We sell home therapy aids online, mostly to people recovering from a stroke and to the relatives who help them.
We want a hand rehabilitation robotic glove for the left hand: a powered trainer that bends and straightens weak fingers.

1. Quantity and price: 20,000 sets a year, at a packed works cost of 40 US dollars or less. The maker moulds plastics and sews sports supports. Its sewing machines reach only flat, open work.
2. Fit: one adult size to start. Finger joints are 17 mm thick, the middle finger is 80 mm from knuckle to tip, and the palm is 75 mm across.
3. Motion: at least 170 degrees of curl over each finger's three joints and 90 degrees over the thumb's two, and back again. A stroke of the whole hand takes 10 s or less. The user must be able to train one digit alone.
4. Strength: each digit of a relaxed hand lifts 0.1 kg at its tip, palm up.
5. Safety: on pause, or if power fails, the hand goes limp within 2 s.
6. Mass: 220 g or less on the hand and wrist, 750 g or less in all.
7. Size: anything standing on the table fits within 125 × 125 × 70 mm with nothing plugged in.
8. Power: 1.1 hours of continuous work on a charge (three sessions of 20 minutes, with a little over). It recharges overnight, in 8 hours, from a 5 V USB-C charger whose plug grip measures up to 12.35 × 6.5 mm.
9. It takes the 3.5 mm plug of our existing mirror glove, with a grip of 8 mm diameter.
10. Controls work with a light touch of the other hand, wipe clean, and show figures readable at 1 m.
11. It lasts a year at an hour a day, and survives a 0.8 m drop in its carton. Most of our returns are for things that arrive loose or leak.

**Design reasoning**

## What the hand asks for

The worst lift is a straight middle finger, palm up. Its lever is 87 mm to the tip of the cloth: 0.1 kg × 9.81 × 0.087 m = 0.085 N m at the knuckle. The other load cases are a tug on whatever joins hand and table, and the carton drop, which I take as 50 g on every heavy item.

The wearer's own joints are the pivots. Rigid hinges would have to line up with fourteen joints on every customer, so the glove has none.

## Motors or air, and where the weight sits

| Option | At the brief's limits | Result |
|---|---|---|
| Five geared motors pulling cables | A cable 10.5 mm from the joint needs 0.085 / 0.0105 = 8.1 N and 37 mm of travel, and a second cable to open | Force is easy. Five motors strain the price, and a high-ratio gearbox resists being turned back when power fails |
| Air, pump on the forearm | The pump unit is about 470 g against 220 g allowed | Too heavy |
| Air, pump on the table | About 190 g on the hand, including the hose | Chosen |

One pump both blows and sucks. A second pump for vacuum adds 140 g and saves at most two 16 g valves: 0.66 + 0.14 − 0.03 = 0.77 kg, over the limit. Two 3/2 solenoid valves exchange the pump's inlet and outlet instead.

To train one digit, each air line has a small hand valve. Solenoids would shut four digits with four 1.2 W coils. The load would rise from 8.4 to 13.2 W, and 11.8 Wh / 13.2 W = 0.9 h misses the 1.1 h. Hand valves also serve the price.

Each hand valve is a three-way one, which joins its digit to the distributor or to the room. A plain stopcock would trap the air of a shut digit, and the hand could stay clenched after a pause. As the lever turns, the way to the room opens at 39 degrees and the way to the distributor closes at 53, so no position seals the digit. A lug on the body holds the lever to this quarter turn; further round, it would seal the digit.

## A bellows that curls a finger

A bellows lies along the back of each digit, 18.5 mm across with 11.6 mm necks every 15 mm. Pressure lengthens it and bends the finger; vacuum shortens it and opens the hand.

- **Thrust:** the mean diameter is 14.8 mm, so the area is 172 mm². At the relief valve's 90 kPa that is 15.5 N. At −60 kPa it pulls with 10 N.
- **Stroke:** a 200 degree curl takes about 70 mm, or 10 mm for each of seven sections. Four folds of 8.5 mm wall on a 3 mm pitch hold 4 × 5.5 = 22 mm, so the wall unfolds instead of stretching.
- **The side that must not stretch:** a strip of 2 × 22.5 mm neoprene at about 0.2 N/mm² has a stiffness of 9 N. The thrust alone would stretch it by 15.5 / 9 = 1.7 times its length. A 1 mm polyester cord, good for 250 N, therefore ties the two ends of each bellows together.

Torque at the knuckle at the working 80 kPa, in N m:

| Digit | Needed, straight | Given, straight | Left at full curl, before the folds' resistance to bending (estimate) |
|---|---|---|---|
| Thumb | 0.068 | 0.19 | 0.19 |
| Index | 0.077 | 0.187 | 0.108 |
| Middle | 0.085 | 0.19 | 0.107 |
| Ring | 0.084 | 0.183 | 0.101 |
| Little | 0.070 | 0.135 | 0.076 |

The straight figure is 80 kPa × 172 mm² × 13.8 mm from bellows to cord. The digit's own weight comes out of the margin. The little finger gets less because its knuckle bends askew to the bellows. There is no reducer: the height of the clips is the lever.

## Holding the bellows to cloth that can't be sewn inside

ABS clips hold the necks. Each stands on a flat ABS base with button holes. The bases and cords are sewn to the open cloth before the sleeve closes the pocket, because the machines can't reach in afterwards. The fingers' strips lie flat for this; the thumb's back is already shaped, and must prove to open flat under the machine or be die cut instead. The bellows and clips are cemented and leak tested as a unit, then cemented onto the bases. A leaking bellows is found before it meets a finished glove.

## Air from table to fingertip

A 5 × 8 mm hose runs to a flat box behind the wrist, where a distributor feeds five tubes. The box pinches the hose in a 7.2 mm notch, to keep a tug off the barb; how much it holds is to be tested. The glove has no wires. At the table the hose ends in a plug that a pinch releases, so the set packs as two separate things.

The relief valve opens at 90 kPa, between the 80 of use and the 100 at which the pump stalls. Air pieces are designed for 110 kPa. A normally open vent valve is held shut during a run; pause, power off or a flat battery opens it.

## Packing the table unit

Battery, valves, link tubes and pump stand in one row: 18.5 + 13 + 16 + 32 = 79.5 mm, plus a gap of 1.75 mm beside the battery. The two cells are stacked to keep the row short. The case comes to 112 × 112 × 60 mm. Clamps hold the heavy items to the floor; the pump, 0.14 kg at 50 g, pulls with 69 N.

Both boards hang under the lid, so the touch springs press on the panel and the display sits 0.5 mm below it. The plugs on each board have different numbers of pins, so none fits the wrong header. The leads and the sensor's tube have slack to lift the lid.

## Pieces and how they are made

| Pieces | Material | Process |
|---|---|---|
| Case shells | PC-ABS | injection moulded |
| Clips, bases, nipples, wrist box, distributor, air block, clamps | ABS | injection moulded |
| Bellows, three lengths | soft PVC, Shore 90 A | blow moulded, shut at the tip |
| Strips, panel, gusset, wrap, flap, strap | faced neoprene | die cut, sewn |
| Finger and thumb sleeves, thumb back | faced neoprene | shaped over a form, trimmed |
| Face panel | tinted acrylic | laser engraved and cut |
| Hose plug | acetal | injection moulded |
| Air socket | brass, nickel plated | turned |
| Pump sleeve | EPDM | cut from extruded tube |
| Boards | FR4 | etched, placed, reflowed |

At 100,000 bellows a year, blowing gives a closed, thin-walled tube without a core to strip out. PVC and ABS join with solvent cement. One anchor serves 27 places in each set. The panel needs no mould. Pump, valves, hand valves, battery, tubes, cord and screws are bought.

## Order of assembly and service

1. Sew bases and cords to the open cloth, close the sleeves, and add wrap, flap and strap.
2. Cement and test the bellows units, then fit them to their bases.
3. Close the wrist box round its distributor and tubes, join the tubes to the fingers, and cement the box to the wrap.
4. Fit the vent valve and air socket in the lower shell. Join pump, reversing valves and air block by their tubes, lower them in, connect the vent and socket tubes, add the battery, and clamp them.
5. Screw the boards into the lid, bond the panel, connect the sensor's tube and the leads, and close the case. The feet cover the four screws.

For service, peel off the feet, undo the four screws and lift the lid.

## Check against the brief

1. **Cost:** not costed; the three-way hand valves need a quote, and all other parts and the sewing a price, to compare with 40 dollars. One pump, hand valves, the shared anchor and the mould-free panel serve it.
2. **Fit:** to be tried on. Inside, the middle pocket ends 85 mm from the knuckle, 5 mm past an 80 mm finger; the glove is drawn on a 75 mm palm. The three long fingers' pockets are 17 mm high inside at the middle joint and slightly less at the last; the little finger's is 16.5 mm. The cloth's stretch has to make up the difference. Other sizes need new cloth.
3. **Motion:** met by calculation for curl, at 195 degrees or more for the fingers and 110 for the thumb; the return by vacuum is to be tested on a hand. Single digits: met, with a hand valve for each. Time: to be tested. The bellows hold 0.08 L with the hand open and 0.14 L when curled, so reaching 80 kPa takes 0.14 × 1.8 − 0.08 = 0.17 L of free air, or 1.7 s at the pump's full 6 L/min. The hose and a start from vacuum add to that, and flow falls as pressure rises.
4. **Strength:** met by calculation on a straight digit. To be tested in a tight fist, where the bent folds may halve the grip torque. The little finger has the least to spare.
5. **Letting go:** to be tested, with hand valves open, shut and halfway. About 0.11 L of free air from the bellows, and some from the hose, leaves through a 1.2 mm seat, estimated at 1 s. A digit that is shut off loses its fifth of that air through the hand valve's 2.3 mm side port, which has 3.7 times the seat's area, in under 0.1 s. With the lever halfway, the slit to the room is about 0.25 mm², or 0.22 of the seat: 0.2 / 0.22 = 0.9 s.
6. **Mass:** about 190 g on the hand and 660 g in all, by estimate; to be weighed. The third way adds under 0.1 g to each hand valve. The 680 g of the specification includes a 20 g hand form that is not sold.
7. **Size:** met, 112 × 112 × 60 mm against 125 × 125 × 70.
8. **Run time:** met by calculation for a new battery, not shown for an aged one. The rated load is 8.4 W, of which the pump takes 5 and the three solenoid valves 3; 11.8 / 8.4 = 1.4 h for a new battery. If a year of daily charges takes a fifth of the capacity, the 1600 mAh cells leave 1.6 × 7.4 × 0.8 / 8.4 = 1.13 h. Cells of 1500 mAh would leave 1.06 h, just short of the 1.1. With 3% to spare on a guessed loss, the aged battery is to be tested; if it falls short, it needs larger cells. **Charging:** 1.6 Ah / 0.3 A = 5.3 h plus the tail; to be tested. The USB opening is 13.5 × 7.5 mm for a 12.35 × 6.5 mm grip: met.
9. **Mirror glove:** met, with a 9 mm opening round the jack for the 8 mm grip.
10. **Controls:** met for reading; the smallest figures are 7.8 mm high, and 1 m needs about 5. Met for wiping on the touch panel, which is one closed sheet; not shown on the hand valves, whose open side ports need a shield that still lets air out. Touch through the panel, and the effort to turn a hand valve, are to be tested.
11. **Life and drop:** to be tested. A year puts 365 hours on the pump's brushes, whose life its maker must state, and at 10 s a stroke 365 × 3600 / 20 = 65,700 curls on the PVC folds, or five times as many at 2 s a stroke. The 50 g needs a carton that stops the fall over at least 800 / 50 = 16 mm; it isn't drawn yet. Beyond the bellows units, the finished glove and pump unit need a leak test before packing.

Weak spots still open: a closed bellows may start to bow sideways near 100 kPa, not far above the relief setting, and a stretched one may cave in near −80 kPa. Both are estimates to be tested first; if either proves true, the 0.5 mm folds need a thicker wall, and the torques a new sum. The glove has no finger sensors, so strokes end on time or pressure.

design.py (build123d, millimetres) builds the pieces and their assembly, and ends with product, the parts list, where each made piece names the folder of its shop programs. Its other words: bodies: what moves as one, the first standing still; joins: how the copies of a body hold; joints: a tree, each at 0 in the pose drawn; cables: drawn only; order: each copy with the way it comes from, and how far; show: about six seconds of the product at work; stands: false if it is held, hung or bolted down; mounted: what a wall, door or bench holds; slings: cloth or cord fast to two bodies; yearly: how many are made in a year; spec: the ratings, loads, sizes and flows of such a product; drives: what moves each axis; tools: tool points with their payload. Part 1 of 3:

FILE: design.py
"""Pneumatic hand rehabilitation glove, left hand, with its table pump unit."""

import math

from build123d import *


# ---- Glove. Its frame: origin at the cuff, y toward the fingers, z out of the palm.
GLOVE = Pos(128.5, -29.5, 47) * Rot(18, 0, 0)
CLOTH, TAPE, PAD_T = 2, 1, 3  # faced neoprene; hook tape and binding; the padded web piece
NEUTRAL = 0.5  # cloth bends about its middle
FINGER_R, THUMB_R = 8.5, 9.5
BACK_Z = -FINGER_R - CLOTH  # outside of the glove's back

# Digits: knuckle, (heading, rise, roll), links to the tip of the cloth, joint ranges, tip to the cap's nose
DIGITS = {
    "thumb": ((-51, 101, 22), (43, 15, -86), (31, 38), (50, 60), 21),
    "index": ((-37, 129, 0), (22.5, 0, 0), (34, 15, 29), (70, 80, 50), 11),
    "middle": ((-17, 129, 0), (4.5, 0, 0), (40, 18, 29), (70, 80, 50), 11),
    "ring": ((2, 129, -3), (-4.5, 0, 16), (41, 16, 29), (75, 80, 50), 11),
    "little": ((25, 125, -0.5), (-20.5, 3.5, 45), (28, 15, 28), (75, 70, 50), 11),
}
FINGERS = ["index", "middle", "ring", "little"]
# Each true hinge lies square to its digit. A knuckle is free about more than one axis: the three spread fingers close up, and their sleeves
# roll square, as they bend. Their knuckle's axis is turned so far about the finger, and slanted so far along it.
KNUCKLES = {"index": (0, -10), "ring": (5, 15), "little": (30, 35)}
# One straight bellows in three lengths, by its sections
BELLOWS = {"Thumb bellows": 5, "Little bellows": 6, "Finger bellows": 7}
# Actuators: the bellows, how far its cap lies toward the thumb, and its turn against the digit.
TRACKS = {"thumb": ("Thumb bellows", 0, 0), "index": ("Finger bellows", -1.5, -7.5), "middle": ("Finger bellows", 0, 0.7), "ring": ("Finger bellows", -1.2, 1.5), "little": ("Little bellows", 0, 5)}
PITCH, LIFT, BED = 15, 12, 0.2  # anchor to anchor; bellows axis over the underside of the bases, which bed into the cloth
# The folds are half open, and little deeper than they are wide; that leaves less for the necks, and for the clips on them
BELLOWS_D, NECK_D, NECK_L, RIBS, CREST_R, VALLEY_R = 18.5, 11.6, 3, 4, 1, 0.35
FOLD_WALL, NECK_WALL, BEAD = 0.5, 0.5, (14.4, 4.5, 1.1)  # a neck may come out thicker, as nothing fits in it
RIB_PITCH = (PITCH - NECK_L) / RIBS
ANCHOR_W, ANCHOR_L, ANCHOR_FOOT_L, ANCHOR_GAP, CLIP_PLAY, RIB_ROOM = 17, 3.4, 7, 9.6, 0.2, 0.25
CAP_W, CAP_NOSE, CAP_SLOPE, CAP_WALL, CAP_EAVE = 18, 11, 9, 1.5, 2.5  # the roof of its pocket ends so far past the middle
CUP_D, CUP_DEEP, CUP_FLOOR, INLET_HOLE, CORING_D = 14.4, 4, 1.2, 8, 2  # the nipple's cup
# Each clip stands on a flat base
BASE_W, BASE_T, BASE_R, TENON = 15, 1.5, 2, (1.4, 1.2)  # a clip's two tenons: width, depth
CLIP_FOOT = LIFT - BASE_T
NEEDLE_D, NEEDLE_PITCH, NEEDLE_HOLES, THREAD_GROOVE = 1.5, 2.8, 4, (1.9, 0.5)
STAY_D, STAY_EYE, STAY_BEND_R = 1, (12, 5), 0.7  # the cord that takes the bellows' thrust, and its eyes in an end base.

# Sleeves and the cloth on the back of the digits
SLEEVE_W, THUMB_W = 22.5, 24
SEAM_SINK = 3  # a pocket meets its back at an angle
SLEEVE_TAPER, BACK_TAPER, LITTLE_POINT = 34, 17, 1.4
SLEEVES = {"index": ("Finger sleeve", 50, 19), "middle": ("Long sleeve", 58, 19), "ring": ("Finger sleeve", 50, 19), "little": ("Short sleeve", 44, 18.5)}  # name, length, height
SLIT_SLEEVES = list(dict.fromkeys(name for name, *_ in SLEEVES.values()))
SLIT_W, SLIT_H, SLIT_R, SLIT_AT, SLIT_LIP = 11, 3.6, 0.5, 9.5, 0.1
THUMB_SLEEVE_L, THUMB_SLEEVE_H, THUMB_TAPER, THUMB_WEDGE, THUMB_TIP_DROP, THUMB_TWIST = 59, 12, 48, 7, 2, 20
THUMB_BACK_L, THUMB_ROOT, TUCK = 105, 94, 7  # just before its root the thumb's back steps in, over this length, and laps inside the gusset.
STRIP_ROOT_W, STRIP_TAIL, KNUCKLE_BACK = 16, 15, 8  # a strip's width on the hand, and its end behind the inlet; the back panel ends so far behind the knuckles
THREAD_D, STITCH, STITCH_PITCH = 0.6, 2, 2.6
SEAM_BACK, OVERSEWN = 22, 55  # a strip's seam begins so far behind the knuckle; the slant of a stitch over an edge
TIP_SEAM, SEAM_LAP = 27, 1.5 * STITCH_PITCH  # the run round a pocket's tip, which is sewn over the ends of the runs along its edges

# Wrist wrap, flap, strap and pad
WRAP_X0, WRAP_X1, WRAP_H, WRAP_R, WRAP_END = -31, 28, 38, 13, 60
LAP, THUMB_NOTCH = 10, (19, 56, 66)  # panel and gusset lap inside the wrap; the notch for the thumb's end base: its width, floor and mouth
PANEL_ROLL = (7.4, 72, 17, 11, 45)  # the panel turns up under the little finger's strip: a point of the bend, its skew, radius and angle
WRAP_LAST_BEND, CLOTH_END, HEM = 70, 1, 4  # the palm end stops short of the back end, to tighten; flat past a last bend; stitches from an edge
WRAP_TOP = BACK_Z + WRAP_H
FLAP_Z = WRAP_TOP + TAPE
FLAP_TIP_X, FLAP_TIP_R, FLAP_TIP_BEND, FLAP_ROOT_BEND, BINDING_W = -19, 24, 35, 30, 5
FLAP_CORNERS = [(-40, -9, 23), (-44, 54, 34)]
FLAP_LOW, FLAP_HIGH = (WRAP_X1 - WRAP_R - CLOTH, 14), (WRAP_X1 - WRAP_R - CLOTH, 80)
FLAP_HOOK, FLAP_HOOK_AT = (26, 40), (-3, 36)
STRAP_AT, STRAP_HEADING, STRAP_W, STRAP_NECK_W = (17, 53), 36, 27, 18
STRAP_FLAT, STRAP_L, STRAP_DROP, STRAP_BEND_R = 44, 80, 20, 30
STRAP_HOOK, STRAP_HOOK_X = (24, 13), 9

# The wearer's palm and forearm: y, x0, x1, z0, z1, fullness
PALM = [(-37, -26.5, 29.5, -9.5, 27, 2.3), (-18, -26.5, 28, -9, 26, 2.3), (2, -26.5, 26, -8.5, 25.5, 2.4), (20, -27, 26, -8.5, 25.4, 2.5),
        (38, -25.5, 25, -8, 25.4, 2.6), (56, -22, 23, -6.5, 25.4, 2.3), (72, -23.5, 22, -6.5, 25, 2.2), (88, -30, 22, -6.5, 22.5, 2.6),
        (103, -36, 22, -6.5, 18, 2.6), (116, -42, 25, -6.5, 14.5, 2.7), (127, -45.5, 28, -6, 12.5, 2.7), (136, -46, 29, -5, 11, 2.6),
        (143, -44, 27, -2.5, 9, 2.4), (147, -38, 20, 1.5, 6, 2.2)]
THENAR_L, TIP_R, TIP_ROOM, TIP_LEAN, JOINT_PLAY = 29, 3, 10, 12, 0.05  # a fingertip leans toward its nail

# ---- Air lines: bore and outside of each tube
BRANCH, LOOP, HOSE, INNER = (4, 6), (4, 7), (5, 8), (3, 6)  # those that bend far have a thicker wall, so that vacuum does not flatten them
BARB_L, BARB_SHANK, BARB_WALL, PIN_TAPER, TUBE_SHORT, LINK_GAP = 7, 0.2, 0.95, 0.07, 0.3, 2
BARB_CREST, BARB_LEAD = 0.48, (1, 0.15)  # the crest, as a share of the tube's wall; the nose: its length, and how far it ends inside the bore
LINK_SPAN = 2 * BARB_L + LINK_GAP
GALLERY_D, GALLERY_BORE, STOPPER_L, STOPPER_HEAD, GLUE_LINE = 9, 6, 2.5, 1.2, 0.1
COCK_D, COCK_PLUG_D, COCK_LOW, COCK_HIGH, COCK_LEVER = 9, 5.6, 4.5, 6, (15, 3.4, 3.5)
COCK_SIDE, COCK_STOP = 2.3, (1.9, 4.8, 2)  # the bore to the room; the lever's stop: its near and far sides, and its hold on the body
# Hand valves: place, heading, rise. Each hangs in the line of its two tubes, so that neither kinks.
COCKS = {"thumb": ((-20, 9, -34), -9, 0), "index": ((-24.1, 52.5, -20.8), 9, -6), "middle": ((-9.1, 61.5, -21), 9, -5), "ring": ((9, 54, -20.9), 4, -7), "little": ((26.5, 52, -16.2), -1.2, 11.6)}
# Tubes that bend far: straight length at each end, lead of the curve at each end, points that the curve is drawn toward.
CURVES = {"Thumb branch tube": ((17, BARB_L), (14, 17), [(-11, -28, -20)]), "Thumb feed tube": ((BARB_L, BARB_L), (17, 22), [(-45, 18, -7), (-54, 64, -29)]),
          "Socket tube": ((BARB_L, BARB_L), (8, 8), [(-6, -29, 25), (-9.5, -26, 24)]), "Vent tube": ((BARB_L, BARB_L), (13, 11), []),
          "Sensor tube": ((BARB_L, 5), (15, 24), [(-23, -38, 1), (-46, -71, 69), (40, -47, 35)]),  # its loop lets the lid be lifted
          "Main hose": ((22, BARB_L), (23, 66), [(143, -112, -16)])}
BRANCH_GRIP = 13

# Manifold box behind the wrist; its origin lies on the parting, z toward the wrist
BOX_L, BOX_W, BOX_HALF, BOX_R, BOX_WALL, BOX_EDGE = 82, 45, 8.5, 8, 1.8, 3
BOX = Pos(3.5, 19, BACK_Z - BOX_HALF) * Rot(0, 0, 4)
BOX_SCREWS = [(x * 35.6, y * 9.25) for x in (-1, 1) for y in (-1, 1)]
BOX_SEAT, BOX_BOSS_TOP, BOX_SADDLES, BOX_LIP = 6.3, 4.7, (-18, 18), 1.2
BOX_PANEL = (64, 33, 5, 0.3)  # sunk into the cover: length, width, corner, depth
NOTCH_PLAY = {BRANCH: 1.2, LOOP: 0.3, HOSE: -0.4}  # a finger's tube bends in its notch; the two halves grip the hose, and take its pull off the barb
GALLERY_L, GALLERY_Y, GALLERY_PLAY = 58, -2, 0.3  # the play lies before each end stop.
# Distributor ports: place along the gallery, side (1 is toward the fingers), tube.
PORTS = {"index": (-24, 1, BRANCH), "middle": (-8, 1, BRANCH), "ring": (8, 1, BRANCH), "little": (24, 1, BRANCH), "thumb": (-1, -1, LOOP), "hose": (12, -1, HOSE)}

# ---- Pump unit. It stands on the origin.
UNIT, UNIT_R, UNIT_H, UNIT_TAPER, UNIT_EDGE, WALL = 112, 19, 60, 6, 3, 2
PANEL_T, RIM, PANEL_PLAY, LIP_H, LIP_T, LIP_PLAY = 1.5, 1.2, 0.3, 3, 1.4, 0.25
DECK_Z = UNIT_H - PANEL_T - WALL  # the shells meet here
FOOT_D, FOOT_H, FOOT_SUNK = 12, 3, 0.5
BASE_Z = FOOT_H - FOOT_SUNK
FLOOR_Z = BASE_Z + WALL
TOWERS = [(x * 40, y * 40) for x in (-1, 1) for y in (-1, 1)]  # case screws, each under a foot
TOWER_TOP, TOWER_D, TOWER_BORE = 48.5, 9, 6.1
VENTS, VENT = [(x, -35) for x in range(-18, 19, 4)], (2, 18)
BIG_SCREW, SMALL_SCREW = (2.9, 9.5, 5.5), (2.2, 6.5, 4.2)  # thread-forming: diameter, length, head
PILOT, LEAD_IN, ROOT_R = 0.8, 0.4, 0.6
KEYS, KEY_D, KEY_RING = [(k * 16.8, -22) for k in range(-2, 3)], 10.4, 0.6
DIGIT_SLANT, ENGRAVED = 10, 0.3
# Seven-segment figures: middle, width, height, stroke
FIGURES = [((x, 11), 8, 15.2, 1.2) for x in (-20.7, 20.7)] + [((x, 6.3), 3.8, 7.2, 0.6) for x in (-9, -3, 3, 9)]
DOT = (-13.5, 3.3, 1.2)  # after the first figure: middle and size
DISPLAY, DISPLAY_Y = (62, 29, 7.5), 14
AXIS_Z = 22  # air port, pump and air block
PORT_D, PORT_T, PORT_THREAD, PORT_BORE, PORT_DEEP, PORT_BODY = 15, 2.3, (10, 0.75), 7.5, 7, 9.5  # M10 x 0.75
PORT_NECK, PORT_LEAD = (13, 1.4), 1  # the plug's hooks drop behind the rim
PORT_RELIEF, PORT_CHAMFER, PORT_DRILL = (8.8, 1.5), 0.5, (7.3, 140, 0.5)  # diameter and width; drill, its point, and how far it passes the reamer
PORT_NUT = (12, 2)
ORING, ORING_X, ORING_GROOVE = (5, 1.5), -3.5, (5, 2)  # squeezed 17%
PLUG_GRIP_D, PLUG_GRIP_L, PLUG_BORE, PLUG_PLAY = 9, 16.5, 2.3, 0.2
# The plug's two arms rock on thin webs: a pinch of 6 N on their tails lifts the hooks clear. Left alone they hold 9 N without friction and 14 N
# with it, against the 4 N with which the air pushes the plug out, so a pull frees it too.
ARM_T, ARM_W, ARM_PIVOT, ARM_WEB, ARM_END, HOOK, HOOK_RAMP, HOOK_NOSE = 1.7, 6, 9.5, 1.2, 24, 0.6, 50, 0.4
ARM_STOP, ARM_TRAVEL, ARM_GROOVES, GROOVE_R = 1.5, 1.3, (16, 18, 20, 22), 0.5  # a lug under each tail ends its travel

# Inside the unit
PUMP_X, PUMP_PORT_Y, PORT_SPREAD, TAG_SPREAD = 23, 18, 8, 10
PUMP_HEAD, PUMP_MOTOR, PUMP_SLEEVE, PUMP_CLAMP_Y = (32, 24), (28, 38), (33, 26), -14  # diameter, length
SLEEVE_BORE = PUMP_MOTOR[0] - 0.5
VALVE_W, VALVE_H, VALVE_HEAD, VALVE_COIL, VALVE_CLAMP_Y = 13, 2 * PORT_SPREAD, 10, 20, 42  # the clamp stands behind the power board's plugs
VALVE_X = PUMP_X - PUMP_HEAD[0] / 2 - LINK_SPAN - VALVE_W / 2
BLOCK_L, BLOCK_Y = 31, PUMP_PORT_Y - VALVE_HEAD / 2 - LINK_SPAN - GALLERY_D / 2
BLOCK_PORTS = {"upper": (PORT_SPREAD, 1, INNER), "lower": (-PORT_SPREAD, 1, INNER), "sensor": (12, -1, INNER), "socket": (4, -1, INNER), "relief": (-4, -1, INNER), "vent": (-12, -1, INNER)}
RELIEF = (8, 12)
DUMP, DUMP_AT, DUMP_SEATS, DUMP_CHEEK = (20, 10, 11), (11, -42, FLOOR_Z + 6.5), (12, 29), 6  # the vent valve: its size, the root of its nozzle, and its two forks
BATTERY, BATTERY_AT, BATTERY_Z = (18.5, 52, 37), (-33, -1), FLOOR_Z + 0.5  # two 18500 cells
CRADLE_Y, CRADLE_H, CRADLE_T, CRADLE_CHEEK, CRADLE_PLAY = (-19, 7), 18, 1.5, 4.8, 0.25
CLAMP_PAD, PAD_FITTED = (12, 7, 3), 2  # foam, squeezed by a third
PADS = {"Valve clamp": (0,), "Battery clamp": (-16, 16)}
BOSS_TOP, RIB, CLAMP_FOOT, CLAMP_TOE = FLOOR_Z + 8, 1.3, 5.5, 3.2
# Clamps: middle, turn, half span, height over the bosses, crown radius, width
CLAMPS = {"Pump clamp": ((PUMP_X, PUMP_CLAMP_Y), 0, PUMP_SLEEVE[0] / 2 - 0.2, AXIS_Z + PUMP_SLEEVE[0] / 2 - 0.3 - BOSS_TOP, 15.5, 12),
          "Valve clamp": ((VALVE_X, VALVE_CLAMP_Y), 0, VALVE_W / 2 + 0.4, AXIS_Z + VALVE_H + PAD_FITTED - BOSS_TOP, 0.3, 7),
          "Battery clamp": (BATTERY_AT, 90, BATTERY[1] / 2 + 0.5, BATTERY_Z + BATTERY[2] + PAD_FITTED - BOSS_TOP, 0.3, 7)}
BOARD_T, BOARD_Z, BOARD_R, BOARD_HOLE_D = 1.6, 48.9, 2, 2.4
CONTROL, CONTROL_Y, CONTROL_HOLES = (88, 61), -1.5, [(x * 39, y) for x in (-1, 1) for y in (-10, 24)]
POWER, POWER_Y, POWER_HOLES = (69, 21.5), 41.5, [(x * 29.5, 47) for x in (-1, 1)]
SENSOR_AT, SENSOR, SENSOR_BARB = (VALVE_X, -27), (7, 7, 3), 5
SPRING_D, SPRING_WIRE, SPRING_FREE = 8, 0.4, 11
SPRING_L = UNIT_H - PANEL_T - BOARD_Z - BOARD_T
USB_X, USB, USB_HOLE = -12, (9, 7, 3.2), (13.5, 7.5, 1)  # USB-C; the hole, with its corners, passes the largest grip, 12.35 x 6.5
JACK_X, JACK, JACK_NOSE, JACK_HOLE = 12, (5.8, 11.8, 5), (4.6, 2), 9  # PJ-320D, 3.5 mm, for the mirror glove; the hole takes the plug's grip
SOCKET_Y = POWER_Y + POWER[1] / 2 + 0.2
JACK_PEG_Y, JACK_PEG_D = (3.4, 10.4), 1.5
JACK_PEGS = [(JACK_X, SOCKET_Y - y) for y in JACK_PEG_Y]
PH_PITCH, PH, PH_SMD = 2, (1.9, 4.5, 6, 0.55), (3.95, 5, 6.6, -1.75)  # JST PH headers: length beyond a pitch for each pin, width, height, and how far their middle lies behind the place named
PH_PROUD = 2  # the plug stands out of its header
# Plugs under the boards: middle, pins. No two of one board have the same number, so none goes on the wrong header.
PLUGS = {"battery": ((-28, 34.5), 3), "pump": ((13, 34.5), 2), "valves": ((25.5, 34.5), 6), "power link": ((0, 34.5), 7), "control link": ((0, 24), 7)}
WIRE = 1.1  # AWG 26


# ---- Places and helpers
def aim(at, heading, rise=0, roll=0):
    """A frame whose x points along heading (degrees left of +y), raised by rise; roll turns a digit's back toward +x."""
    return Pos(at) * Rot(0, 0, 90 + heading) * Rot(0, -rise, 0) * Rot(-roll, 0, 0)


def digit_frame(digit, x=0):
    return aim(DIGITS[digit][0], *DIGITS[digit][1]) * Pos(x, 0, 0)


def reach(digit, links=3):
    return sum(DIGITS[digit][2][:links])


def depth(digit):
    """From a digit's axis to the outside of the cloth on its back."""
    return (THUMB_R if digit == "thumb" else FINGER_R) + CLOTH


def sleeve_length(digit):
    return SLEEVES[digit][1]


def stations(digit):
    """An actuator's clips, from the tip cap back to the inlet: each on the bellows' axis, with its foot toward +z."""
    bellows, across, turn = TRACKS[digit]
    cap = digit_frame(digit, reach(digit) - DIGITS[digit][4] - CAP_NOSE) * Pos(0, across, BED - depth(digit) - LIFT) * Rot(0, 0, turn)
    return [cap * Pos(-k * PITCH, 0, 0) for k in range(BELLOWS[bellows] + 1)]


def inlet(digit):
    return stations(digit)[-1]


def on_strip(digit, x, y):
    """A point (x, y) in the frame of a digit's inlet, as it lies on the flat of that digit's cloth."""
    return tuple((digit_frame(digit).inverse() * inlet(digit) * Pos(x, y)).position)[:2]


def to_knuckle(digit):
    """Along an actuator, from its inlet to the knuckle."""
    return (inlet(digit).inverse() * digit_frame(digit)).position.X


def outline(corners):
    """A face through corners (x, y) or (x, y, radius)."""
    points, ends = [Vector(c[0], c[1]) for c in corners], []
    for k, (corner, p) in enumerate(zip(corners, points)):
        back, on = (points[k - 1] - p).normalized(), (points[(k + 1) % len(points)] - p).normalized()
        r, half = corner[2] if len(corner) > 2 else 0, math.radians(back.get_angle(on)) / 2
        ends.append((p + back * (r / math.tan(half)), p + (back + on).normalized() * (r / math.sin(half) - r), p + on * (r / math.tan(half))) if r else (p, None, p))
    edges = []
    for (a, middle, b), following in zip(ends, [*ends[1:], ends[0]]):
        edges += [Edge.make_three_point_arc(a, middle, b)] if middle else []
        edges += [Edge.make_line(b, following[0])] if (following[0] - b).length > 1e-5 else []
    return Face(Wire(edges))


def allowance(radius, angle, thickness=CLOTH):
    return math.radians(abs(angle)) * (radius + NEUTRAL * thickness)


def turned(bend, part, thickness):
    """Where the flat goes that lies at this part (0 to 1) of a bend (x, y, direction, radius, angle)."""
    x, y, direction, radius, angle = bend
    start, centre = Pos(x, y) * Rot(0, 0, direction), radius + thickness if angle > 0 else -radius
    return start * Pos(0, 0, centre) * Rot(0, -angle * part, 0) * Pos(-allowance(radius, angle, thickness) * part, 0, -centre) * start.inverse()


def rolled(face, bend, thickness):
    """The part of a flat that lies in a bend, rolled: lofted through its cross sections."""
    start, width = Pos(*bend[:2]) * Rot(0, 0, bend[2]), allowance(*bend[3:], thickness)
    face, solids = start.inverse() * face, []
    rim = [(e @ (k / n), e @ ((k + 1) / n)) for e in face.edges() for n in [1 if e.geom_type == GeomType.LINE else 90] for k in range(n)]
    stops = sorted({round(v.X, 4) for v in face.vertices()})
    for first, last in zip(stops, stops[1:]):
        steps, sections = max(3, math.ceil(abs(bend[4]) * (last - first) / width / 12)), []
        for u in (first + (last - first) * k / steps for k in range(steps + 1)):
            at = min(max(u, first + 2e-4), last - 2e-4)
            v = [a.Y + (b.Y - a.Y) * (u - a.X) / (b.X - a.X) for a, b in rim if (a.X < at) != (b.X < at)]
            sections.append(turned(bend, u / width, thickness) * start * Wire.make_polygon([(u, min(v), 0), (u, max(v), 0), (u, max(v), thickness), (u, min(v), thickness)]))
        solids.append(Solid.make_loft(sections))
    return solids


def beyond(bend, offset=0):
    """All of a flat that lies past the start of a bend."""
    return Pos(*bend[:2]) * Rot(0, 0, bend[2]) * outline([(offset, -500), (500, -500), (500, 500), (offset, 500)])


def folded(corners, sides, thickness):
    """Die-cut cloth as it lies on the hand. sides: for each side of the part that stays flat, its bends in order."""
    def slabs(shape, place):
        return [place * Solid.extrude(face, (0, 0, thickness)) for face in shape.faces()] if shape else []

    flat, solids = Sketch() + outline(corners), []
    for bends in sides:
        rest, flat, place = flat & beyond(bends[0]), flat - beyond(bends[0]), Location()
        for bend, following in zip(bends, [*bends[1:], None]):
            past = beyond(bend, allowance(*bend[3:], thickness))
            solids += [place * solid for face in (rest - past).faces() for solid in rolled(face, bend, thickness)]
            rest, place = rest & past, place * turned(bend, 1, thickness)
            solids += slabs(rest - beyond(following) if following else rest, place)
            rest = rest & beyond(following) if following else None
    first, *others = slabs(flat, Location()) + solids
    return first.fuse(*others, tol=1e-3) if others else first


def oval(half_w, half_h, fullness, turns):
    """Points of a full oval; fullness 2 is an ellipse."""
    def bent(v):
        return math.copysign(abs(v) ** (2 / fullness), v)
    return [(half_w * bent(math.cos(t)), half_h * bent(math.sin(t))) for t in map(math.radians, turns)]


def pillow(length, half_w, height, taper, fullness, point, wedge=0, root=math.inf, inset=0):
    """A finger pocket, its tip at x = 0 and its seam at z = 0; point over 1 makes its tip slimmer; at root it steps in; inset gives the room inside."""
    def nose(s, run):
        return math.sqrt(1 - (1 - min(s / run, 1)) ** 2)
    a, sections = half_w - inset, []
    spots = [a * (1 - math.cos(math.radians(t))) for t in (10, 22, 34, 46, 58, 70, 82)]
    steps = math.ceil((length - a) / 3.5)
    for s in spots + [a + 1 + (length + 2 - a) * k / steps for k in range(steps + 1)]:
        step = CLOTH * min(max((s + inset - root) / TUCK + 1, 0), 1)
        high = (height + SEAM_SINK - inset - step + (s + inset) * math.tan(math.radians(wedge))) * nose(s, taper - inset) ** point
        full = fullness[0] + (fullness[1] - fullness[0]) * min((s + inset) / taper, 1) ** 2
        points = [Vector(-s - inset, y, z - SEAM_SINK) for y, z in oval((a - step) * nose(s, a), high, full, (0, 8, 22, 45, 68, 82, 90, 98, 112, 135, 158, 172, 180))]
        arch = Edge.make_spline(points, [(0, 0, 1), (0, 0, -1)])
        sections.append(Wire([arch, Edge.make_line(points[-1], points[0])]))
    return Solid.make_loft(sections)


def stitches(frames):
    """A row of stitches, each along the x of its frame."""
    one = Solid.make_cylinder(THREAD_D / 2, STITCH, Plane.YZ.offset(-STITCH / 2))
    return Compound([frame * one for frame in frames])


def along(path, slant=0):
    """Frames for the stitches of a seam that follows a flat path; slant turns them across an edge."""
    count = round(path.length / STITCH_PITCH)
    return [Location(Plane(path @ t, x_dir=path % t, z_dir=(0, 0, 1))) * Rot(0, slant, 0) for t in ((k + 0.5) / count for k in range(count))]


def lying(pattern, flat):
    """Where a frame on the flat of a pattern lies once the cloth is folded."""
    place, (_, sides, thickness) = Location(), pattern
    for bend in (bend for side in sides for bend in side):
        past = ((Pos(*bend[:2]) * Rot(0, 0, bend[2])).inverse() * flat).position.X
        place = place * turned(bend, min(past / allowance(*bend[3:], thickness), 1), thickness) if past > 0 else place
    return place * flat


def sewn(name, rows, height, slant=0):
    """Frames for rows of stitches on a die-cut piece. Each row runs through points of its flat, at this height in the cloth."""
    return [lying(PATTERNS[name], Pos(0, 0, height) * frame) for row in rows for frame in along(Wire.make_polygon([p[:2] for p in row], close=False), slant)]


# ---- Die-cut cloth: each pattern is (corners, bends, thickness), with the inside of its bends up unless they are negative
def strip_pattern(digit):
    """The back of a finger in one piece, from its tip to behind the inlet, where it lies on the back panel."""
    half, root, mouth, neck = SLEEVE_W / 2, STRIP_ROOT_W / 2, reach(digit) - sleeve_length(digit), to_knuckle(digit) - KNUCKLE_BACK
    right, left = ([(*on_strip(digit, -STRIP_TAIL, side * root), 2), (*on_strip(digit, neck, side * root), 20), (mouth - HEM, side * half, 20), (reach(digit), side * half, half - 0.1)] for side in (-1, 1))
    return right + left[::-1], [], CLOTH


WRAP_SIDE = WRAP_H - 2 * (WRAP_R + CLOTH)


def wrap_pattern():
    """Its back end rises to the top of the little finger's side, and carries the flap. Its palm end lies free under the flap."""
    turn, run = allowance(WRAP_R, 90), WRAP_X1 - WRAP_X0 - 2 * (WRAP_R + CLOTH)
    right, left = WRAP_X1 - WRAP_R - CLOTH, WRAP_X0 + WRAP_R + CLOTH
    palm = left - 2 * turn - WRAP_SIDE
    near, far = right + turn + WRAP_SIDE, palm - run - allowance(WRAP_R, WRAP_LAST_BEND) - 2 * CLOTH_END
    width, floor, mouth = THUMB_NOTCH
    low = left - turn + 3
    notch = [(low + HEM, mouth + HEM), (low, mouth), (low, floor), (low - width, floor), (low - width, mouth - 2)]
    corners = [(near, 2, 1), (near, WRAP_END, 1), (left, WRAP_END), *notch, (palm + turn / 4, 78), (palm, 92), (palm - run, 86), (far, 86, 1), (far, 9, 1), (palm - run, -1, 30), (palm, 3), (left, 2)]
    return corners, [[(right, 0, 0, WRAP_R, 90)], [(x, 0, 180, WRAP_R, angle) for x, angle in ((left, 90), (palm + turn, 90), (palm - run, WRAP_LAST_BEND))]], CLOTH


def panel_pattern():
    """The back of the hand. It laps inside the wrap, and the four fingers' strips are sewn onto it."""
    x, y, skew, radius, angle = PANEL_ROLL
    roll, edge = Pos(x, y) * Rot(0, 0, -skew), allowance(radius, angle) + LAP
    side = [(*tuple((roll * Pos(edge, v)).position)[:2], 2) for v in (-3, 44)]
    low, left = WRAP_END - LAP, WRAP_X0 + WRAP_R + CLOTH
    return [(left, low, 2), (x - LAP, low, 2), *side, (12, 121), (-27, 121), (-48, 117, 2), (-36, 70, 6), (left - 2, WRAP_END + HEM)], [[(x, y, -skew, radius, angle)]], CLOTH


def gusset_pattern():
    """It rolls round the root of the thumb. x runs round it, from the middle of its back toward the palm side; y runs toward the wrist."""
    turn = allowance(THUMB_R, 90)
    near, front, tail = turn + 9, THUMB_ROOT - reach("thumb"), to_knuckle("thumb") + STRIP_TAIL
    track = -allowance(THUMB_R, THUMB_TWIST)
    corners = [(-turn, front), (track, front), (near, front + 5, 1), (near, front + 12, 1), (track + STRIP_ROOT_W / 2, tail, 2), (track - STRIP_ROOT_W / 2, tail, 2), (-turn, front + 12)]
    return corners, [[(turn, 0, 180, THUMB_R, 180)]], CLOTH


def flap_bends(lift, thickness):
    return [[(FLAP_TIP_X, 0, 180, FLAP_TIP_R + lift, -FLAP_TIP_BEND)], [(FLAP_LOW[0], 0, 0, WRAP_R + CLOTH + lift, -90)]], thickness


FLAP_SIDE = FLAP_LOW[0] + allowance(WRAP_R + CLOTH, 90) + TAPE  # on the flat, where the flap meets the wrap's back end


def flap_pattern():
    """Its root laps 18 mm over the wrap's back end."""
    (tip_side, root_side), _ = flap_bends(0, CLOTH)
    end = FLAP_SIDE + WRAP_SIDE + allowance(WRAP_R + CLOTH, FLAP_ROOT_BEND) + 2 * CLOTH_END
    return [(end, 23, 1), (end, WRAP_END - 2, 1), (FLAP_SIDE, WRAP_END), FLAP_HIGH, *FLAP_CORNERS[::-1], FLAP_LOW], [tip_side, [*root_side, (FLAP_SIDE + WRAP_SIDE, 0, 0, WRAP_R + CLOTH, -FLAP_ROOT_BEND)]], CLOTH


def binding_pattern():
    edge = [Vector(p[0], p[1]) for p in (FLAP_LOW, *FLAP_CORNERS, FLAP_HIGH)]
    normals = [Vector((b - a).Y, -(b - a).X).normalized() for a, b in zip(edge, edge[1:])]
    inner = [p + (m + n) * (BINDING_W / (1 + m.dot(n))) for p, m, n in zip(edge[1:3], normals, normals[1:])]
    up = edge[2] + (edge[3] - edge[2]) * 0.6  # it ends under the palm strap
    low = FLAP_LOW[0] + allowance(WRAP_R + 2 * CLOTH, 90, TAPE) + 4
    corners = [(low, 22), FLAP_LOW, *FLAP_CORNERS, (up.X, up.Y), tuple(up + normals[2] * BINDING_W)[:2], *[(p.X, p.Y, c[2] - BINDING_W) for p, c in zip(inner, FLAP_CORNERS)][::-1],
               (FLAP_LOW[0], FLAP_LOW[1] + BINDING_W / normals[0].Y), (low, 22 + BINDING_W)]
    return corners[::-1], *flap_bends(CLOTH, TAPE)


STRAP_BEND = (STRAP_FLAT, 0, 0, STRAP_BEND_R, -STRAP_DROP)


def strap_pattern():
    half, neck = STRAP_W / 2, STRAP_NECK_W / 2
    return [(-half, -half, half - 0.5), (36, -half, 120), (STRAP_L, -neck, 1), (STRAP_L, neck, 1), (36, half, 120), (-half, half, half - 0.5)], [[STRAP_BEND]], CLOTH


def patch_pattern(size):
    return [(x * size[0] / 2, y * size[1] / 2, 2) for x, y in ((-1, -1), (1, -1), (1, 1), (-1, 1))], [], TAPE


PAD_ROLL = (12, 0, 0, 12.3, -160)
PATTERNS = {
    "Wrist wrap": wrap_pattern(),
    "Back panel": panel_pattern(),
    "Wrap flap": flap_pattern(),
    "Flap binding": binding_pattern(),
    "Flap hook patch": patch_pattern(FLAP_HOOK),
    "Palm strap": strap_pattern(),
    "Strap hook patch": patch_pattern(STRAP_HOOK),
    "Web pad": ([(-6, -9, 1), (12, -15), (25, -16), (56, -12, 1), (56, -2, 1), (25, -3), (12, 6), (6, 13, 1)], [[PAD_ROLL]], PAD_T),
    **{f"{digit.title()} strip": strip_pattern(digit) for digit in FINGERS},
    "Thumb gusset": gusset_pattern(),
}


def make_cloth(name):
    with BuildPart() as cloth:
        add(folded(*PATTERNS[name]))
    return cloth.part


# ---- Cloth that is shaped over a finger form
def slit_sketch(length, grown=0):
    with BuildSketch() as slit:
        with BuildLine():
            ends = [(SLIT_AT + SLIT_R - length, side * (SLIT_W / 2 - SLIT_R)) for side in (1, -1)]
            ThreePointArc(ends[0], (SLIT_AT + SLIT_H - SLIT_R - length, 0), ends[1])
            Line(*ends)
        make_face()
        offset(amount=SLIT_R + grown)
    return slit.sketch


def pocket_sizes(name):
    """What pillow() takes for a shaped piece."""
    finger = {sleeve: (length, SLEEVE_W / 2, high, min(length - SLIT_AT - SLIT_H, SLEEVE_TAPER), (2, 3.2), LITTLE_POINT if d == "little" else 1) for d, (sleeve, length, high) in SLEEVES.items()}
    return {**finger,
            "Thumb sleeve": (THUMB_SLEEVE_L, THUMB_W / 2 + 0.3, THUMB_SLEEVE_H, THUMB_TAPER, (2, 2.2), 1),
            "Thumb back": (THUMB_BACK_L, THUMB_W / 2, depth("thumb") - THUMB_TIP_DROP, BACK_TAPER, (2.2, 2.5), 1, THUMB_WEDGE, THUMB_ROOT)}[name]


def pocket_form(name):
    """The room inside a shaped piece, with the post that raises a sleeve's slit."""
    sizes = pocket_sizes(name)
    with BuildPart() as form:
        add(pillow(*sizes, inset=CLOTH))
        if name in SLIT_SLEEVES:
            extrude(slit_sketch(sizes[0]), sizes[2] + 2 * CLOTH, (0, 0, 1))
            fillet(form.edges().filter_by(lambda e: 0 < e.center().Z < sizes[2] and e.geom_type == GeomType.BSPLINE and e.length < 2 * SLIT_W and abs(e.center().X + sizes[0] - SLIT_AT) < SLIT_H + 1), CLOTH + 0.1)
    return form.part


def make_pocket(name):
    length, _, high, *_ = sizes = pocket_sizes(name)
    room = pocket_form(name)
    with BuildPart() as pocket:
        add(pillow(*sizes))
        split(bisect_by=Plane.XY)
        split(bisect_by=Plane.YZ.offset(-length))
        if name in SLIT_SLEEVES:
            extrude(slit_sketch(length, CLOTH).moved(Pos(0, 0, high - 3)), 3 + SLIT_LIP, (0, 0, 1))  # the slit's lip
        add(room, mode=Mode.SUBTRACT)
    return pocket.part


def make_tip_seam(width):
    """Oversewn round the tip of a pocket."""
    half = width / 2
    with BuildLine() as seam:
        Line((-TIP_SEAM, -half), (-half, -half))
        ThreePointArc((-half, -half), (0, 0), (-half, half))
        Line((-half, half), (-TIP_SEAM, half))
    return stitches(along(seam.wire(), OVERSEWN))


def make_thumb_seam():
    """Oversewn along both edges of the thumb's back, which take in the sleeve, as far as its root."""
    half = THUMB_W / 2
    edges = [Wire.make_polygon([(SEAM_LAP - TIP_SEAM, side * half), (TUCK - THUMB_ROOT, side * half), (-THUMB_ROOT - STITCH_PITCH, side * (half - CLOTH))][::side], close=False) for side in (1, -1)]
    return stitches([frame for edge in edges for frame in along(edge, OVERSEWN)])


def make_thumb_root_seam():
    """Zigzag across the gusset's front edge, and a bar tack at its end."""
    edge = PATTERNS["Thumb gusset"][0][:3]
    zigzag = [frame * Rot(0, 0, 60 * (-1) ** k) for k, frame in enumerate(sewn("Thumb gusset", [edge], 0))]
    x, y, _ = edge[-1]
    return stitches(zigzag + sewn("Thumb gusset", [[(x - HEM, y - HEM), (x - 2 * HEM, y - 2 * HEM - 1)]], CLOTH / 2))


def make_box_seam():
    return stitches(along(outline(PATTERNS["Strap hook patch"][0]).outer_wire()))


def make_edge_seam(digit):
    """Oversewn along both edges of a finger's strip, which take in the sleeve, and on over the back panel."""
    name, end = f"{digit.title()} strip", reach(digit) - TIP_SEAM + SEAM_LAP
    rows = [[on_strip(digit, to_knuckle(digit) - SEAM_BACK, side * STRIP_ROOT_W / 2), *PATTERNS[name][0][::-side][1:3], (end, side * SLEEVE_W / 2)][::-side] for side in (-1, 1)]
    return stitches(sewn(name, rows, CLOTH - THREAD_D / 2, OVERSEWN))


def make_stay(digit):
    """A loop through the eyes of both end bases. It lies under the strip on the back of the hand, and is tacked inside the sleeve
    level with the joints, where bending doesn't lengthen it."""
    cap, *_, root = stations(digit)
    eye_x, eye_y = STAY_EYE
    top, lining, frame = CLIP_FOOT - STAY_D / 2, LIFT - BED + CLOTH, digit_frame(digit)

    def leg(side):
        knuckle = frame * Pos(0, side * THUMB_R, 0) if digit == "thumb" else root * Pos(to_knuckle(digit) - KNUCKLE_BACK, side * (STRIP_ROOT_W - STAY_D) / 2, lining)
        joints = [frame * Pos(reach(digit, k), side * (r + STAY_D / 2), 0) for k, r in enumerate(joint_radii(digit)[1:-1], 1)]
        places = [root * Pos(-eye_x, side * y, z) for y, z in ((STAY_D / 10, top), (eye_y, top), (eye_y, lining))] + [knuckle, *joints] + [cap * Pos(eye_x, side * eye_y, z) for z in (lining + STAY_D / 2, top)]
        return [(frame.inverse() * place).position for place in places]

    with BuildPart() as stay:
        with BuildLine() as path:
            FilletPolyline(*leg(1), *leg(-1)[::-1], radius=STAY_BEND_R)
        with BuildSketch(Plane(path.wire() @ 0, z_dir=path.wire() % 0)):
            Circle(STAY_D / 2)
        sweep()
    return stay.part


def make_flap_seam():
    """Two rows that hold the flap's root to the wrap's back end."""
    return stitches(sewn("Wrap flap", [[(x, 24 + HEM), (x, WRAP_END - 2 * HEM)] for x in (FLAP_SIDE + HEM, FLAP_SIDE + WRAP_SIDE + HEM)], CLOTH))


def make_binding_seam():
    """Along the inner edge of the flap's binding, on the palm side."""
    band = outline(PATTERNS["Flap binding"][0]).outer_wire().offset_2d(-BINDING_W / 2 + 1, kind=Kind.INTERSECTION)
    inner = [frame for frame in along(band) if outline(PATTERNS["Wrap flap"][0]).outer_wire().distance_to(frame.position) > BINDING_W / 2]
    return stitches([lying(PATTERNS["Flap binding"], Pos(0, 0, TAPE) * frame) for frame in inner])


def make_cuff_seam():
    """The wrap's two hems, on the palm side."""
    corners = PATTERNS["Wrist wrap"][0]
    return stitches(sewn("Wrist wrap", [[(x, y + way * HEM) for x, y, *_ in edge] for edge, way in ((corners[-4:-1], 1), (corners[-7:-4], -1))], 0))


# ---- The wearer's hand, which the glove works on
def bone(length, r0, r1):
    """Two balls and the cone between them, along x."""
    lean = math.asin((r0 - r1) / length)
    with BuildPart() as finger:
        with BuildSketch():
            with BuildLine():
                a, b = (r0 * math.sin(lean), r0 * math.cos(lean)), (length + r1 * math.sin(lean), r1 * math.cos(lean))
                RadiusArc((-r0, 0), a, r0)
                Line(a, b)
                RadiusArc(b, (length + r1, 0), r1)
                Line((length + r1, 0), (-r0, 0))
            make_face()
        revolve(axis=Axis.X)
    return finger.part


def joint_radii(digit):
    return {"thumb": (THUMB_R, THUMB_R - 1, TIP_R), "little": (FINGER_R, FINGER_R - 1, FINGER_R - 3, TIP_R - 0.5)}.get(digit, (FINGER_R, FINGER_R, FINGER_R - 1.5, TIP_R))


def make_phalanx(digit, k):
    links, radii = DIGITS[digit][2], joint_radii(digit)
    last = k == len(links) - 1
    body = Rot(0, TIP_LEAN * (last and digit in FINGERS), 0) * bone(links[k] - TIP_ROOM * last, radii[k], radii[k + 1])
    with BuildPart() as phalanx:
        add(body)
        if not last:
            with Locations((links[k], 0, 0)):
                Sphere(radii[k + 1] + JOINT_PLAY, rotation=(0, 90, 0), mode=Mode.SUBTRACT)
    return phalanx.part


def make_palm():
    rings = [Wire([Edge.make_spline([Vector((x0 + x1) / 2 + x, y, (z0 + z1) / 2 + z) for x, z in oval((x1 - x0) / 2, (z1 - z0) / 2, n, range(-90, 270, 18))], periodic=True, parameters=list(range(21)))])
             for y, x0, x1, z0, z1, n in PALM]
    thenar = digit_frame("thumb", -THENAR_L) * bone(THENAR_L - 3, THUMB_R - CLOTH, THUMB_R - 0.3)
    sockets = [digit_frame(d) * bone(reach(d, 1), r + JOINT_PLAY, r + JOINT_PLAY) for d in DIGITS for r in joint_radii(d)[:1]]
    with BuildPart() as palm:
        add(Solid.make_loft(rings))
        add(thenar)
        for socket in sockets:
            add(socket, mode=Mode.SUBTRACT)
    return palm.solids().sort_by(SortBy.VOLUME)[-1]


# ---- Actuator: x along it toward the fingertip, the foot at +z
DRAFT = 1


def lathe(points):
    """A round piece about x, from its half section (x, radius)."""
    with BuildPart() as piece:
        with BuildSketch():
            Polygon(*points, align=None)
        revolve(axis=Axis.X)
    return piece.part


def fold_points(wall):
    """Half a fold of the outside, or of the inside if wall is given: the foot of its valley, the two ends of its flank, and its crest."""
    low, high = Vector(0, NECK_D / 2 + VALLEY_R), Vector(RIB_PITCH / 2, BELLOWS_D / 2 - CREST_R)
    flank = math.atan2((high - low).Y, (high - low).X) + math.asin((VALLEY_R + CREST_R) / (high - low).length)
    inward = Vector(math.sin(flank), -math.cos(flank))
    return Vector(0, NECK_D / 2 - wall), low + inward * (VALLEY_R + wall), high - inward * (CREST_R - wall), Vector(RIB_PITCH / 2, BELLOWS_D / 2 - wall)


NECK_END = NECK_L / 2 - CUP_DEEP


def section_sketch(wall):
    """Half a section of four ribs, from the middle of one neck to the middle of the next."""
    foot, low, high, crest = fold_points(wall)
    neck, ramp = NECK_D / 2 - wall * NECK_WALL / FOLD_WALL, (NECK_L / 2 - wall,) * bool(wall)
    with BuildSketch() as section:
        with BuildLine():
            for x in (NECK_L / 2 + k * RIB_PITCH for k in range(RIBS)):
                up = [Vector(x + p.X, p.Y) for p in (foot, low, high, crest)]
                down = [Vector(x + RIB_PITCH - p.X, p.Y) for p in (high, low, foot)]
                RadiusArc(*up[:2], -VALLEY_R - wall)
                Line(*up[1:3])
                ThreePointArc(*up[2:], down[0])
                Line(*down[:2])
                RadiusArc(*down[1:], -VALLEY_R - wall)
            Polyline(down[-1], *((PITCH - x, neck) for x in ramp), (PITCH, neck), (PITCH, 0), (0, 0), (0, neck), *((x, neck) for x in ramp), (NECK_L / 2, foot.Y))
        make_face()
    return section.sketch


def bellows_form(name, inside=False):
    """The outside of a bellows, or the room in it: an inlet neck that is still long, its sections, and the closed end's bead."""
    wall, section, end = NECK_WALL * inside, section_sketch(FOLD_WALL * inside), BELLOWS[name] * PITCH
    with BuildPart() as form:
        with BuildSketch():
            with Locations((end + ANCHOR_L / 2 + CLIP_PLAY + wall, 0)):
                Rectangle(BEAD[1] - 2 * wall, BEAD[0] / 2 - wall, align=Align.MIN)
            fillet(vertices().group_by(Axis.Y)[-1], BEAD[2] - wall)
            with Locations((-2 * PITCH - wall, 0)):
                Rectangle(end + 2 * PITCH + wall + BEAD[1], NECK_D / 2 - wall, align=Align.MIN)
            with Locations([(k * PITCH, 0) for k in range(BELLOWS[name])]):
                add(section)
        revolve(axis=Axis.X)
    return form.part


def make_bellows(name):
    """One straight blown tube, shut at the tip and trimmed at the inlet."""
    outside, room = bellows_form(name), bellows_form(name, True)
    with BuildPart() as bellows:
        add(outside)
        add(room, mode=Mode.SUBTRACT)
        split(bisect_by=Plane.YZ.offset(NECK_END))
    return bellows.part


def arch_sketch(width, x, foot=CLIP_FOOT):
    """A flat foot under a round crown."""
    with BuildSketch(Plane.YZ.offset(x)) as arch:
        Circle(width / 2)
        Rectangle(width, foot, align=(Align.CENTER, Align.MIN))
        fillet(arch.vertices().group_by(Axis.Y)[-1], 0.8)
    return arch.sketch


def jaw_sketch(x, seat=NECK_D + CLIP_PLAY):
    """What a clip leaves open: the seat of the neck, and its mouth toward the little finger's side."""
    mouth, lip = CAP_W / 2 + 1, ANCHOR_GAP / 2
    with BuildSketch(Plane.YZ.offset(x)) as jaw:
        Circle(seat / 2)
        Polygon((0, lip), (-lip, lip), (-mouth, lip + 0.5), (-mouth, -lip - 0.5), (-lip, -lip), (0, -lip), align=None)
    return jaw.sketch


def tenon_sketch(x):
    """Two tenons under a clip's foot, which drop into the notches of its base."""
    with BuildSketch(Plane.YZ.offset(x)) as tenons:
        with Locations([(side * (BASE_W - TENON[0]) / 2, CLIP_FOOT + TENON[1]) for side in (1, -1)]):
            Rectangle(TENON[0], 2 * TENON[1], align=(Align.CENTER, Align.MAX))
        chamfer(tenons.vertices().group_by(Axis.Y)[-1], 0.3)
    return tenons.sketch


def make_anchor():
    """A C clip. A neck snaps in from the side and is cemented there, which also keeps it round under vacuum. Its foot spreads under the ribs."""
    arch = arch_sketch(ANCHOR_W, 0)
    section, foot = arch + tenon_sketch(0) - jaw_sketch(0), arch - jaw_sketch(0, BELLOWS_D + 2 * RIB_ROOM)
    with BuildPart() as anchor:
        extrude(section, ANCHOR_L / 2, both=True, taper=DRAFT / 2)
        extrude(foot, ANCHOR_FOOT_L / 2, both=True, taper=DRAFT / 2)
    return anchor.part


NIPPLE_SHOULDER = NECK_END - GLUE_LINE - CUP_FLOOR
END_TENON_L = ANCHOR_L / 2 - NIPPLE_SHOULDER


def make_inlet_anchor():
    """The nipple's cup lies in its jaw, and bears on its rear wall with the whole thrust."""
    arch = arch_sketch(CAP_W, NIPPLE_SHOULDER)
    jaw, inset = arch + tenon_sketch(NIPPLE_SHOULDER) - jaw_sketch(NIPPLE_SHOULDER, CUP_D + GLUE_LINE), CAP_WALL + CORING_D / 2
    with BuildPart() as anchor:
        extrude(arch, CAP_WALL, (-1, 0, 0), taper=DRAFT / 2)
        with Locations((NIPPLE_SHOULDER, 0, 0)):
            Cylinder(INLET_HOLE / 2, 3 * CAP_WALL, rotation=(0, 90, 0), mode=Mode.SUBTRACT)
        extrude(jaw, END_TENON_L, (1, 0, 0), taper=DRAFT / 2)
        with BuildSketch(Plane.YZ.offset(ANCHOR_L / 2)):
            with Locations([(side * (CAP_W / 2 - inset), CLIP_FOOT - inset) for side in (1, -1)]):
                Circle(CORING_D / 2)
        extrude(amount=-END_TENON_L, taper=DRAFT / 2, mode=Mode.SUBTRACT)
    return anchor.part


CAP_FACE = Plane((CAP_NOSE, 0, CLIP_FOOT), x_dir=(0, 1, 0), z_dir=Vector(1, 0, 0).rotate(Axis.Y, CAP_SLOPE))


def cap_cores():
    """The cap's jaw, and the pocket for the bead, which is open to the same side."""
    room, floor, start = BEAD[0] + 2 * CLIP_PLAY, CLIP_FOOT - CAP_WALL, ANCHOR_L / 2 - 0.3
    jaw, arch, front = jaw_sketch(-ANCHOR_L / 2), arch_sketch(room, start, floor), CAP_FACE.offset(0.2 - CAP_WALL)
    with BuildPart() as pocket:
        extrude(arch, CAP_NOSE, (1, 0, 0))
        with BuildSketch(Plane.YZ.offset(start)):
            Polygon((0, -room / 2), (0, floor), (-CAP_W, floor + 0.2), (-CAP_W, -CAP_W / 2 - 0.2), (-CAP_EAVE, -CAP_W / 2), (-CAP_EAVE, -room / 2 - 0.05), align=None)
        extrude(amount=CAP_NOSE)
        split(bisect_by=Plane((ANCHOR_L / 2, room / 2, 0), z_dir=Vector(1, 0, 0).rotate(Axis.Z, -DRAFT / 2)))
        split(bisect_by=Plane(front.origin + Vector(0, room / 2, 0), z_dir=front.z_dir.rotate(Axis.Z, DRAFT / 2)), keep=Keep.BOTTOM)
    with BuildPart() as seat:
        extrude(jaw, ANCHOR_L, (1, 0, 0), taper=DRAFT / 2)
        add(pocket.part, mode=Mode.SUBTRACT)
    return seat.solids(), pocket.solid()


def make_tip_cap():
    """A clip with a closed nose, which takes the bellows' bead. It stands wholly beyond the last joint."""
    rear, (seat, pocket) = -ANCHOR_L / 2, cap_cores()
    arch, tenons = arch_sketch(CAP_W, rear), tenon_sketch(rear)
    with BuildPart() as cap:
        extrude(arch, CAP_NOSE - rear + 1, (1, 0, 0), taper=DRAFT / 2)
        split(bisect_by=CAP_FACE, keep=Keep.BOTTOM)
        fillet(cap.faces().filter_by(CAP_FACE).edges().filter_by(lambda edge: edge.center().Z < CLIP_FOOT - 0.2), 0.5)
        extrude(tenons, END_TENON_L, (1, 0, 0), taper=DRAFT / 2)
        add([*seat, pocket], mode=Mode.SUBTRACT)
    return cap.part


# Bases: rear and front end, length of the clip's tenons, rows of stitches, eyes for the stay
BASES = {"Anchor base": (-5.5, 5.5, ANCHOR_L, (0,), []), "End base": (-4.5, 14, END_TENON_L, (0, 8), [(STAY_EYE[0], side * STAY_EYE[1]) for side in (1, -1)])}

def make_base(name):
    """A flat plate with rows of button holes; the thread lies sunk under the clip that is cemented on. At the inlet the end base is turned round."""
    rear, front, tenon, rows, eyes = BASES[name]
    with BuildPart() as base:
        with BuildSketch():
            with Locations(((rear + front) / 2, 0)):
                RectangleRounded(front - rear, BASE_W, BASE_R)
            with Locations([((tenon - ANCHOR_L) / 2, side * BASE_W / 2) for side in (1, -1)]):
                RectangleRounded(tenon + CLIP_PLAY, 2 * TENON[0] + CLIP_PLAY, 0.2, mode=Mode.SUBTRACT)
            with Locations([(x, (k - (NEEDLE_HOLES - 1) / 2) * NEEDLE_PITCH) for x in rows for k in range(NEEDLE_HOLES)] + eyes):
                Circle(NEEDLE_D / 2, mode=Mode.SUBTRACT)
        extrude(amount=BASE_T)
        with BuildSketch(Plane.XY.offset(BASE_T)):
            with Locations([(x, 0) for x in rows]):
                SlotCenterToCenter((NEEDLE_HOLES - 1) * NEEDLE_PITCH, THREAD_GROOVE[0], rotation=90)
        extrude(amount=-THREAD_GROOVE[1], mode=Mode.SUBTRACT)
    return base.part


def barb(x, tube, way=1, length=BARB_L):
    """The half section of a barb from its shoulder at x to its tip, which is smaller than the tube's bore."""
    shank, crest, tip = tube[0] / 2 + BARB_SHANK, x + way * length * 0.55, x + way * length
    return [(x, shank), (crest, shank), (crest, tube[0] / 2 + BARB_CREST * (tube[1] - tube[0]) / 2), (tip - way * BARB_LEAD[0], shank), (tip, tube[0] / 2 - BARB_LEAD[1])]


def passage(tube):
    return tube[0] / 2 + BARB_SHANK - BARB_WALL


def make_inlet_nipple():
    """Its cup is cemented over the outside of the inlet neck, which the mould sizes."""
    socket, floor, rim = (NECK_D + GLUE_LINE) / 2, NIPPLE_SHOULDER + CUP_FLOOR, NECK_L / 2
    return lathe([(floor, socket), (rim - LEAD_IN, socket + PIN_TAPER / 2), (rim, socket + LEAD_IN / 2), (rim - PIN_TAPER, CUP_D / 2), (NIPPLE_SHOULDER + LEAD_IN, CUP_D / 2), (NIPPLE_SHOULDER + GLUE_LINE, CUP_D / 2 - LEAD_IN),
                  *barb(NIPPLE_SHOULDER, BRANCH, -1), (NIPPLE_SHOULDER - BARB_L, passage(BRANCH)), (floor, passage(BRANCH) - PIN_TAPER)])


# ---- Air lines
def port(x, side, tube):
    """The shoulder of a gallery's barb; its x points out of the barb."""
    return Pos(x, side * GALLERY_D / 2, 0) * Rot(0, 0, side * 90)


def gallery_cores(length, ports):
    """The bore from each end, and the passage of each barb."""
    bore = lathe([(0, 0), (0, GALLERY_BORE / 2 - 0.3), (length / 2, GALLERY_BORE / 2), (length / 2, 0)])
    return [bore, Rot(0, 0, 180) * bore], [port(*p) * lathe([(-GALLERY_D / 2, 0), (-GALLERY_D / 2, passage(p[2]) - 0.1), (BARB_L, passage(p[2])), (BARB_L, 0)]) for p in ports.values()]


def make_gallery(length, ports):
    """A tube with a row of barbs on each side: the distributor on the glove, and the air block in the unit."""
    barbs = [port(*p) * lathe([(-2, 0), (-2, p[2][0] / 2 + BARB_SHANK), *barb(0, p[2])[1:], (BARB_L, 0)]) for p in ports.values()]
    bores, passages = gallery_cores(length, ports)
    with BuildPart() as gallery:
        Cylinder(GALLERY_D / 2, length, rotation=(0, 90, 0))
        add(barbs)
        add(bores + passages, mode=Mode.SUBTRACT)
    return gallery.part


def make_stopper():
    """Closes the end of a gallery."""
    with BuildPart() as stopper:
        with BuildSketch():
            Circle(GALLERY_D / 2)
        extrude(amount=STOPPER_HEAD, taper=DRAFT)
        with BuildSketch():
            Circle(GALLERY_BORE / 2 - 0.08)
            Circle(GALLERY_BORE / 2 - 1.2, mode=Mode.SUBTRACT)
        extrude(amount=-STOPPER_L, taper=DRAFT)
        chamfer(stopper.faces().sort_by(Axis.Z)[0].outer_wire().edges(), 0.3)
    return stopper.part


def make_tube(size, start, end, grips, leads=None, pulls=()):
    """A tube from one barb's shoulder to another's, drawn in the frame of the first. It runs straight for its grips, and curves between them."""
    end, pulls = start.inverse() * end, [(start.inverse() * Pos(p)).position for p in pulls]
    first, last = Vector(grips[0], 0, 0), (end * Pos(grips[1], 0, 0)).position
    leads = leads or [(last - first).length / 3] * 2
    with BuildPart() as tube:
        with BuildLine():
            Line((TUBE_SHORT, 0, 0), first)
            Bezier(first, first + Vector(leads[0], 0, 0), *pulls, last + end.x_axis.direction * leads[1], last)
            Line(last, (end * Pos(TUBE_SHORT, 0, 0)).position)
        with BuildSketch(Plane.YZ.offset(TUBE_SHORT)):
            Circle(size[1] / 2)
            Circle(size[0] / 2, mode=Mode.SUBTRACT)
        sweep()
    return tube.part


def make_link_tube():
    return lathe([(x, d / 2) for x, d in ((TUBE_SHORT, INNER[0]), (TUBE_SHORT, INNER[1]), (LINK_SPAN - TUBE_SHORT, INNER[1]), (LINK_SPAN - TUBE_SHORT, INNER[0]))])


def make_cock_body():
    barbs = lathe([(-COCK_D / 2 - BARB_L, 0), *barb(-COCK_D / 2, BRANCH, -1)[:0:-1], *barb(COCK_D / 2, BRANCH)[1:], (COCK_D / 2 + BARB_L, 0)])
    with BuildPart() as body:
        # A lug in the corner beside the lever ends its quarter turn both ways; it stands clear of the lever's hub
        near, far, hold = COCK_STOP
        with Locations((-near, near, hold - COCK_HIGH)):
            Box(far - near, far - near, COCK_LEVER[2] + hold, align=(Align.MAX, Align.MIN, Align.MAX))
        Cylinder(COCK_D / 2 - 0.3, 4 * COCK_HIGH, mode=Mode.SUBTRACT)
        with Locations((0, 0, (COCK_LOW - COCK_HIGH) / 2)):
            Cylinder(COCK_D / 2, COCK_LOW + COCK_HIGH)
        add(barbs)
        with Locations((0, 0, COCK_LOW - 1)):
            Cylinder(COCK_PLUG_D / 2, 2 * COCK_HIGH, align=(Align.CENTER, Align.CENTER, Align.MAX), mode=Mode.SUBTRACT)
        Cylinder(passage(BRANCH), 30, rotation=(0, 90, 0), mode=Mode.SUBTRACT)
        add(Solid.make_cylinder(COCK_SIDE / 2, COCK_D, Plane((0, 0, 0), z_dir=(0, 1, 0))), mode=Mode.SUBTRACT)  # to the room
    return body.part


def make_cock_plug():
    """The valve is open when its lever lies along the tube. When it lies across, the side bore joins the digit to the room."""
    with BuildPart() as plug:
        with BuildSketch(Plane.XY.offset(-COCK_HIGH)):
            SlotOverall(*COCK_LEVER[:2])
            Circle(COCK_D / 2 - 0.5)
        extrude(amount=-COCK_LEVER[2])
        with BuildSketch(Plane.XY.offset(-COCK_HIGH)):
            Circle(COCK_PLUG_D / 2)
        extrude(amount=COCK_HIGH + COCK_LOW - 1.2)
        with BuildSketch(Plane.XY.offset(-COCK_HIGH - COCK_LEVER[2])):
            Circle(COCK_PLUG_D / 2 - 0.6)
        extrude(amount=COCK_LEVER[2], mode=Mode.SUBTRACT)
        Cylinder(passage(BRANCH), COCK_D, rotation=(0, 90, 0), mode=Mode.SUBTRACT)
        add(Solid.make_cylinder(COCK_SIDE / 2, COCK_D, Plane((0, 0, 0), z_dir=(0, -1, 0))), mode=Mode.SUBTRACT)
    return plug.part


# ---- Manifold box
def post(at, z0, z1, d, draft=DRAFT, root=0):
    """A round post or core pin from z0 to its free end at z1, where it is d across. A rounded root on a pin gives its hole a lead-in."""
    high, slope = abs(z1 - z0), math.tan(math.radians(draft))
    foot = d / 2 + (high - root) * slope
    with BuildPart() as pin:
        with BuildSketch(Plane.XZ):
            with BuildLine():
                Polyline((foot, root), (d / 2, high), (0, high), (0, 0), (foot + root, 0))
                if root:
                    RadiusArc((foot + root, 0), (foot, root), 1.2 * root)
            make_face()
        revolve(axis=Axis.Z)
    return Plane((*at, z0), z_dir=(0, 0, z1 - z0)) * pin.solid()


def pilots(spots, top, bottom, screw):
    """Holes for thread-forming screws."""
    return [post(at, top, bottom, PILOT * screw[0] - 0.1, DRAFT / 2, LEAD_IN) for at in spots]
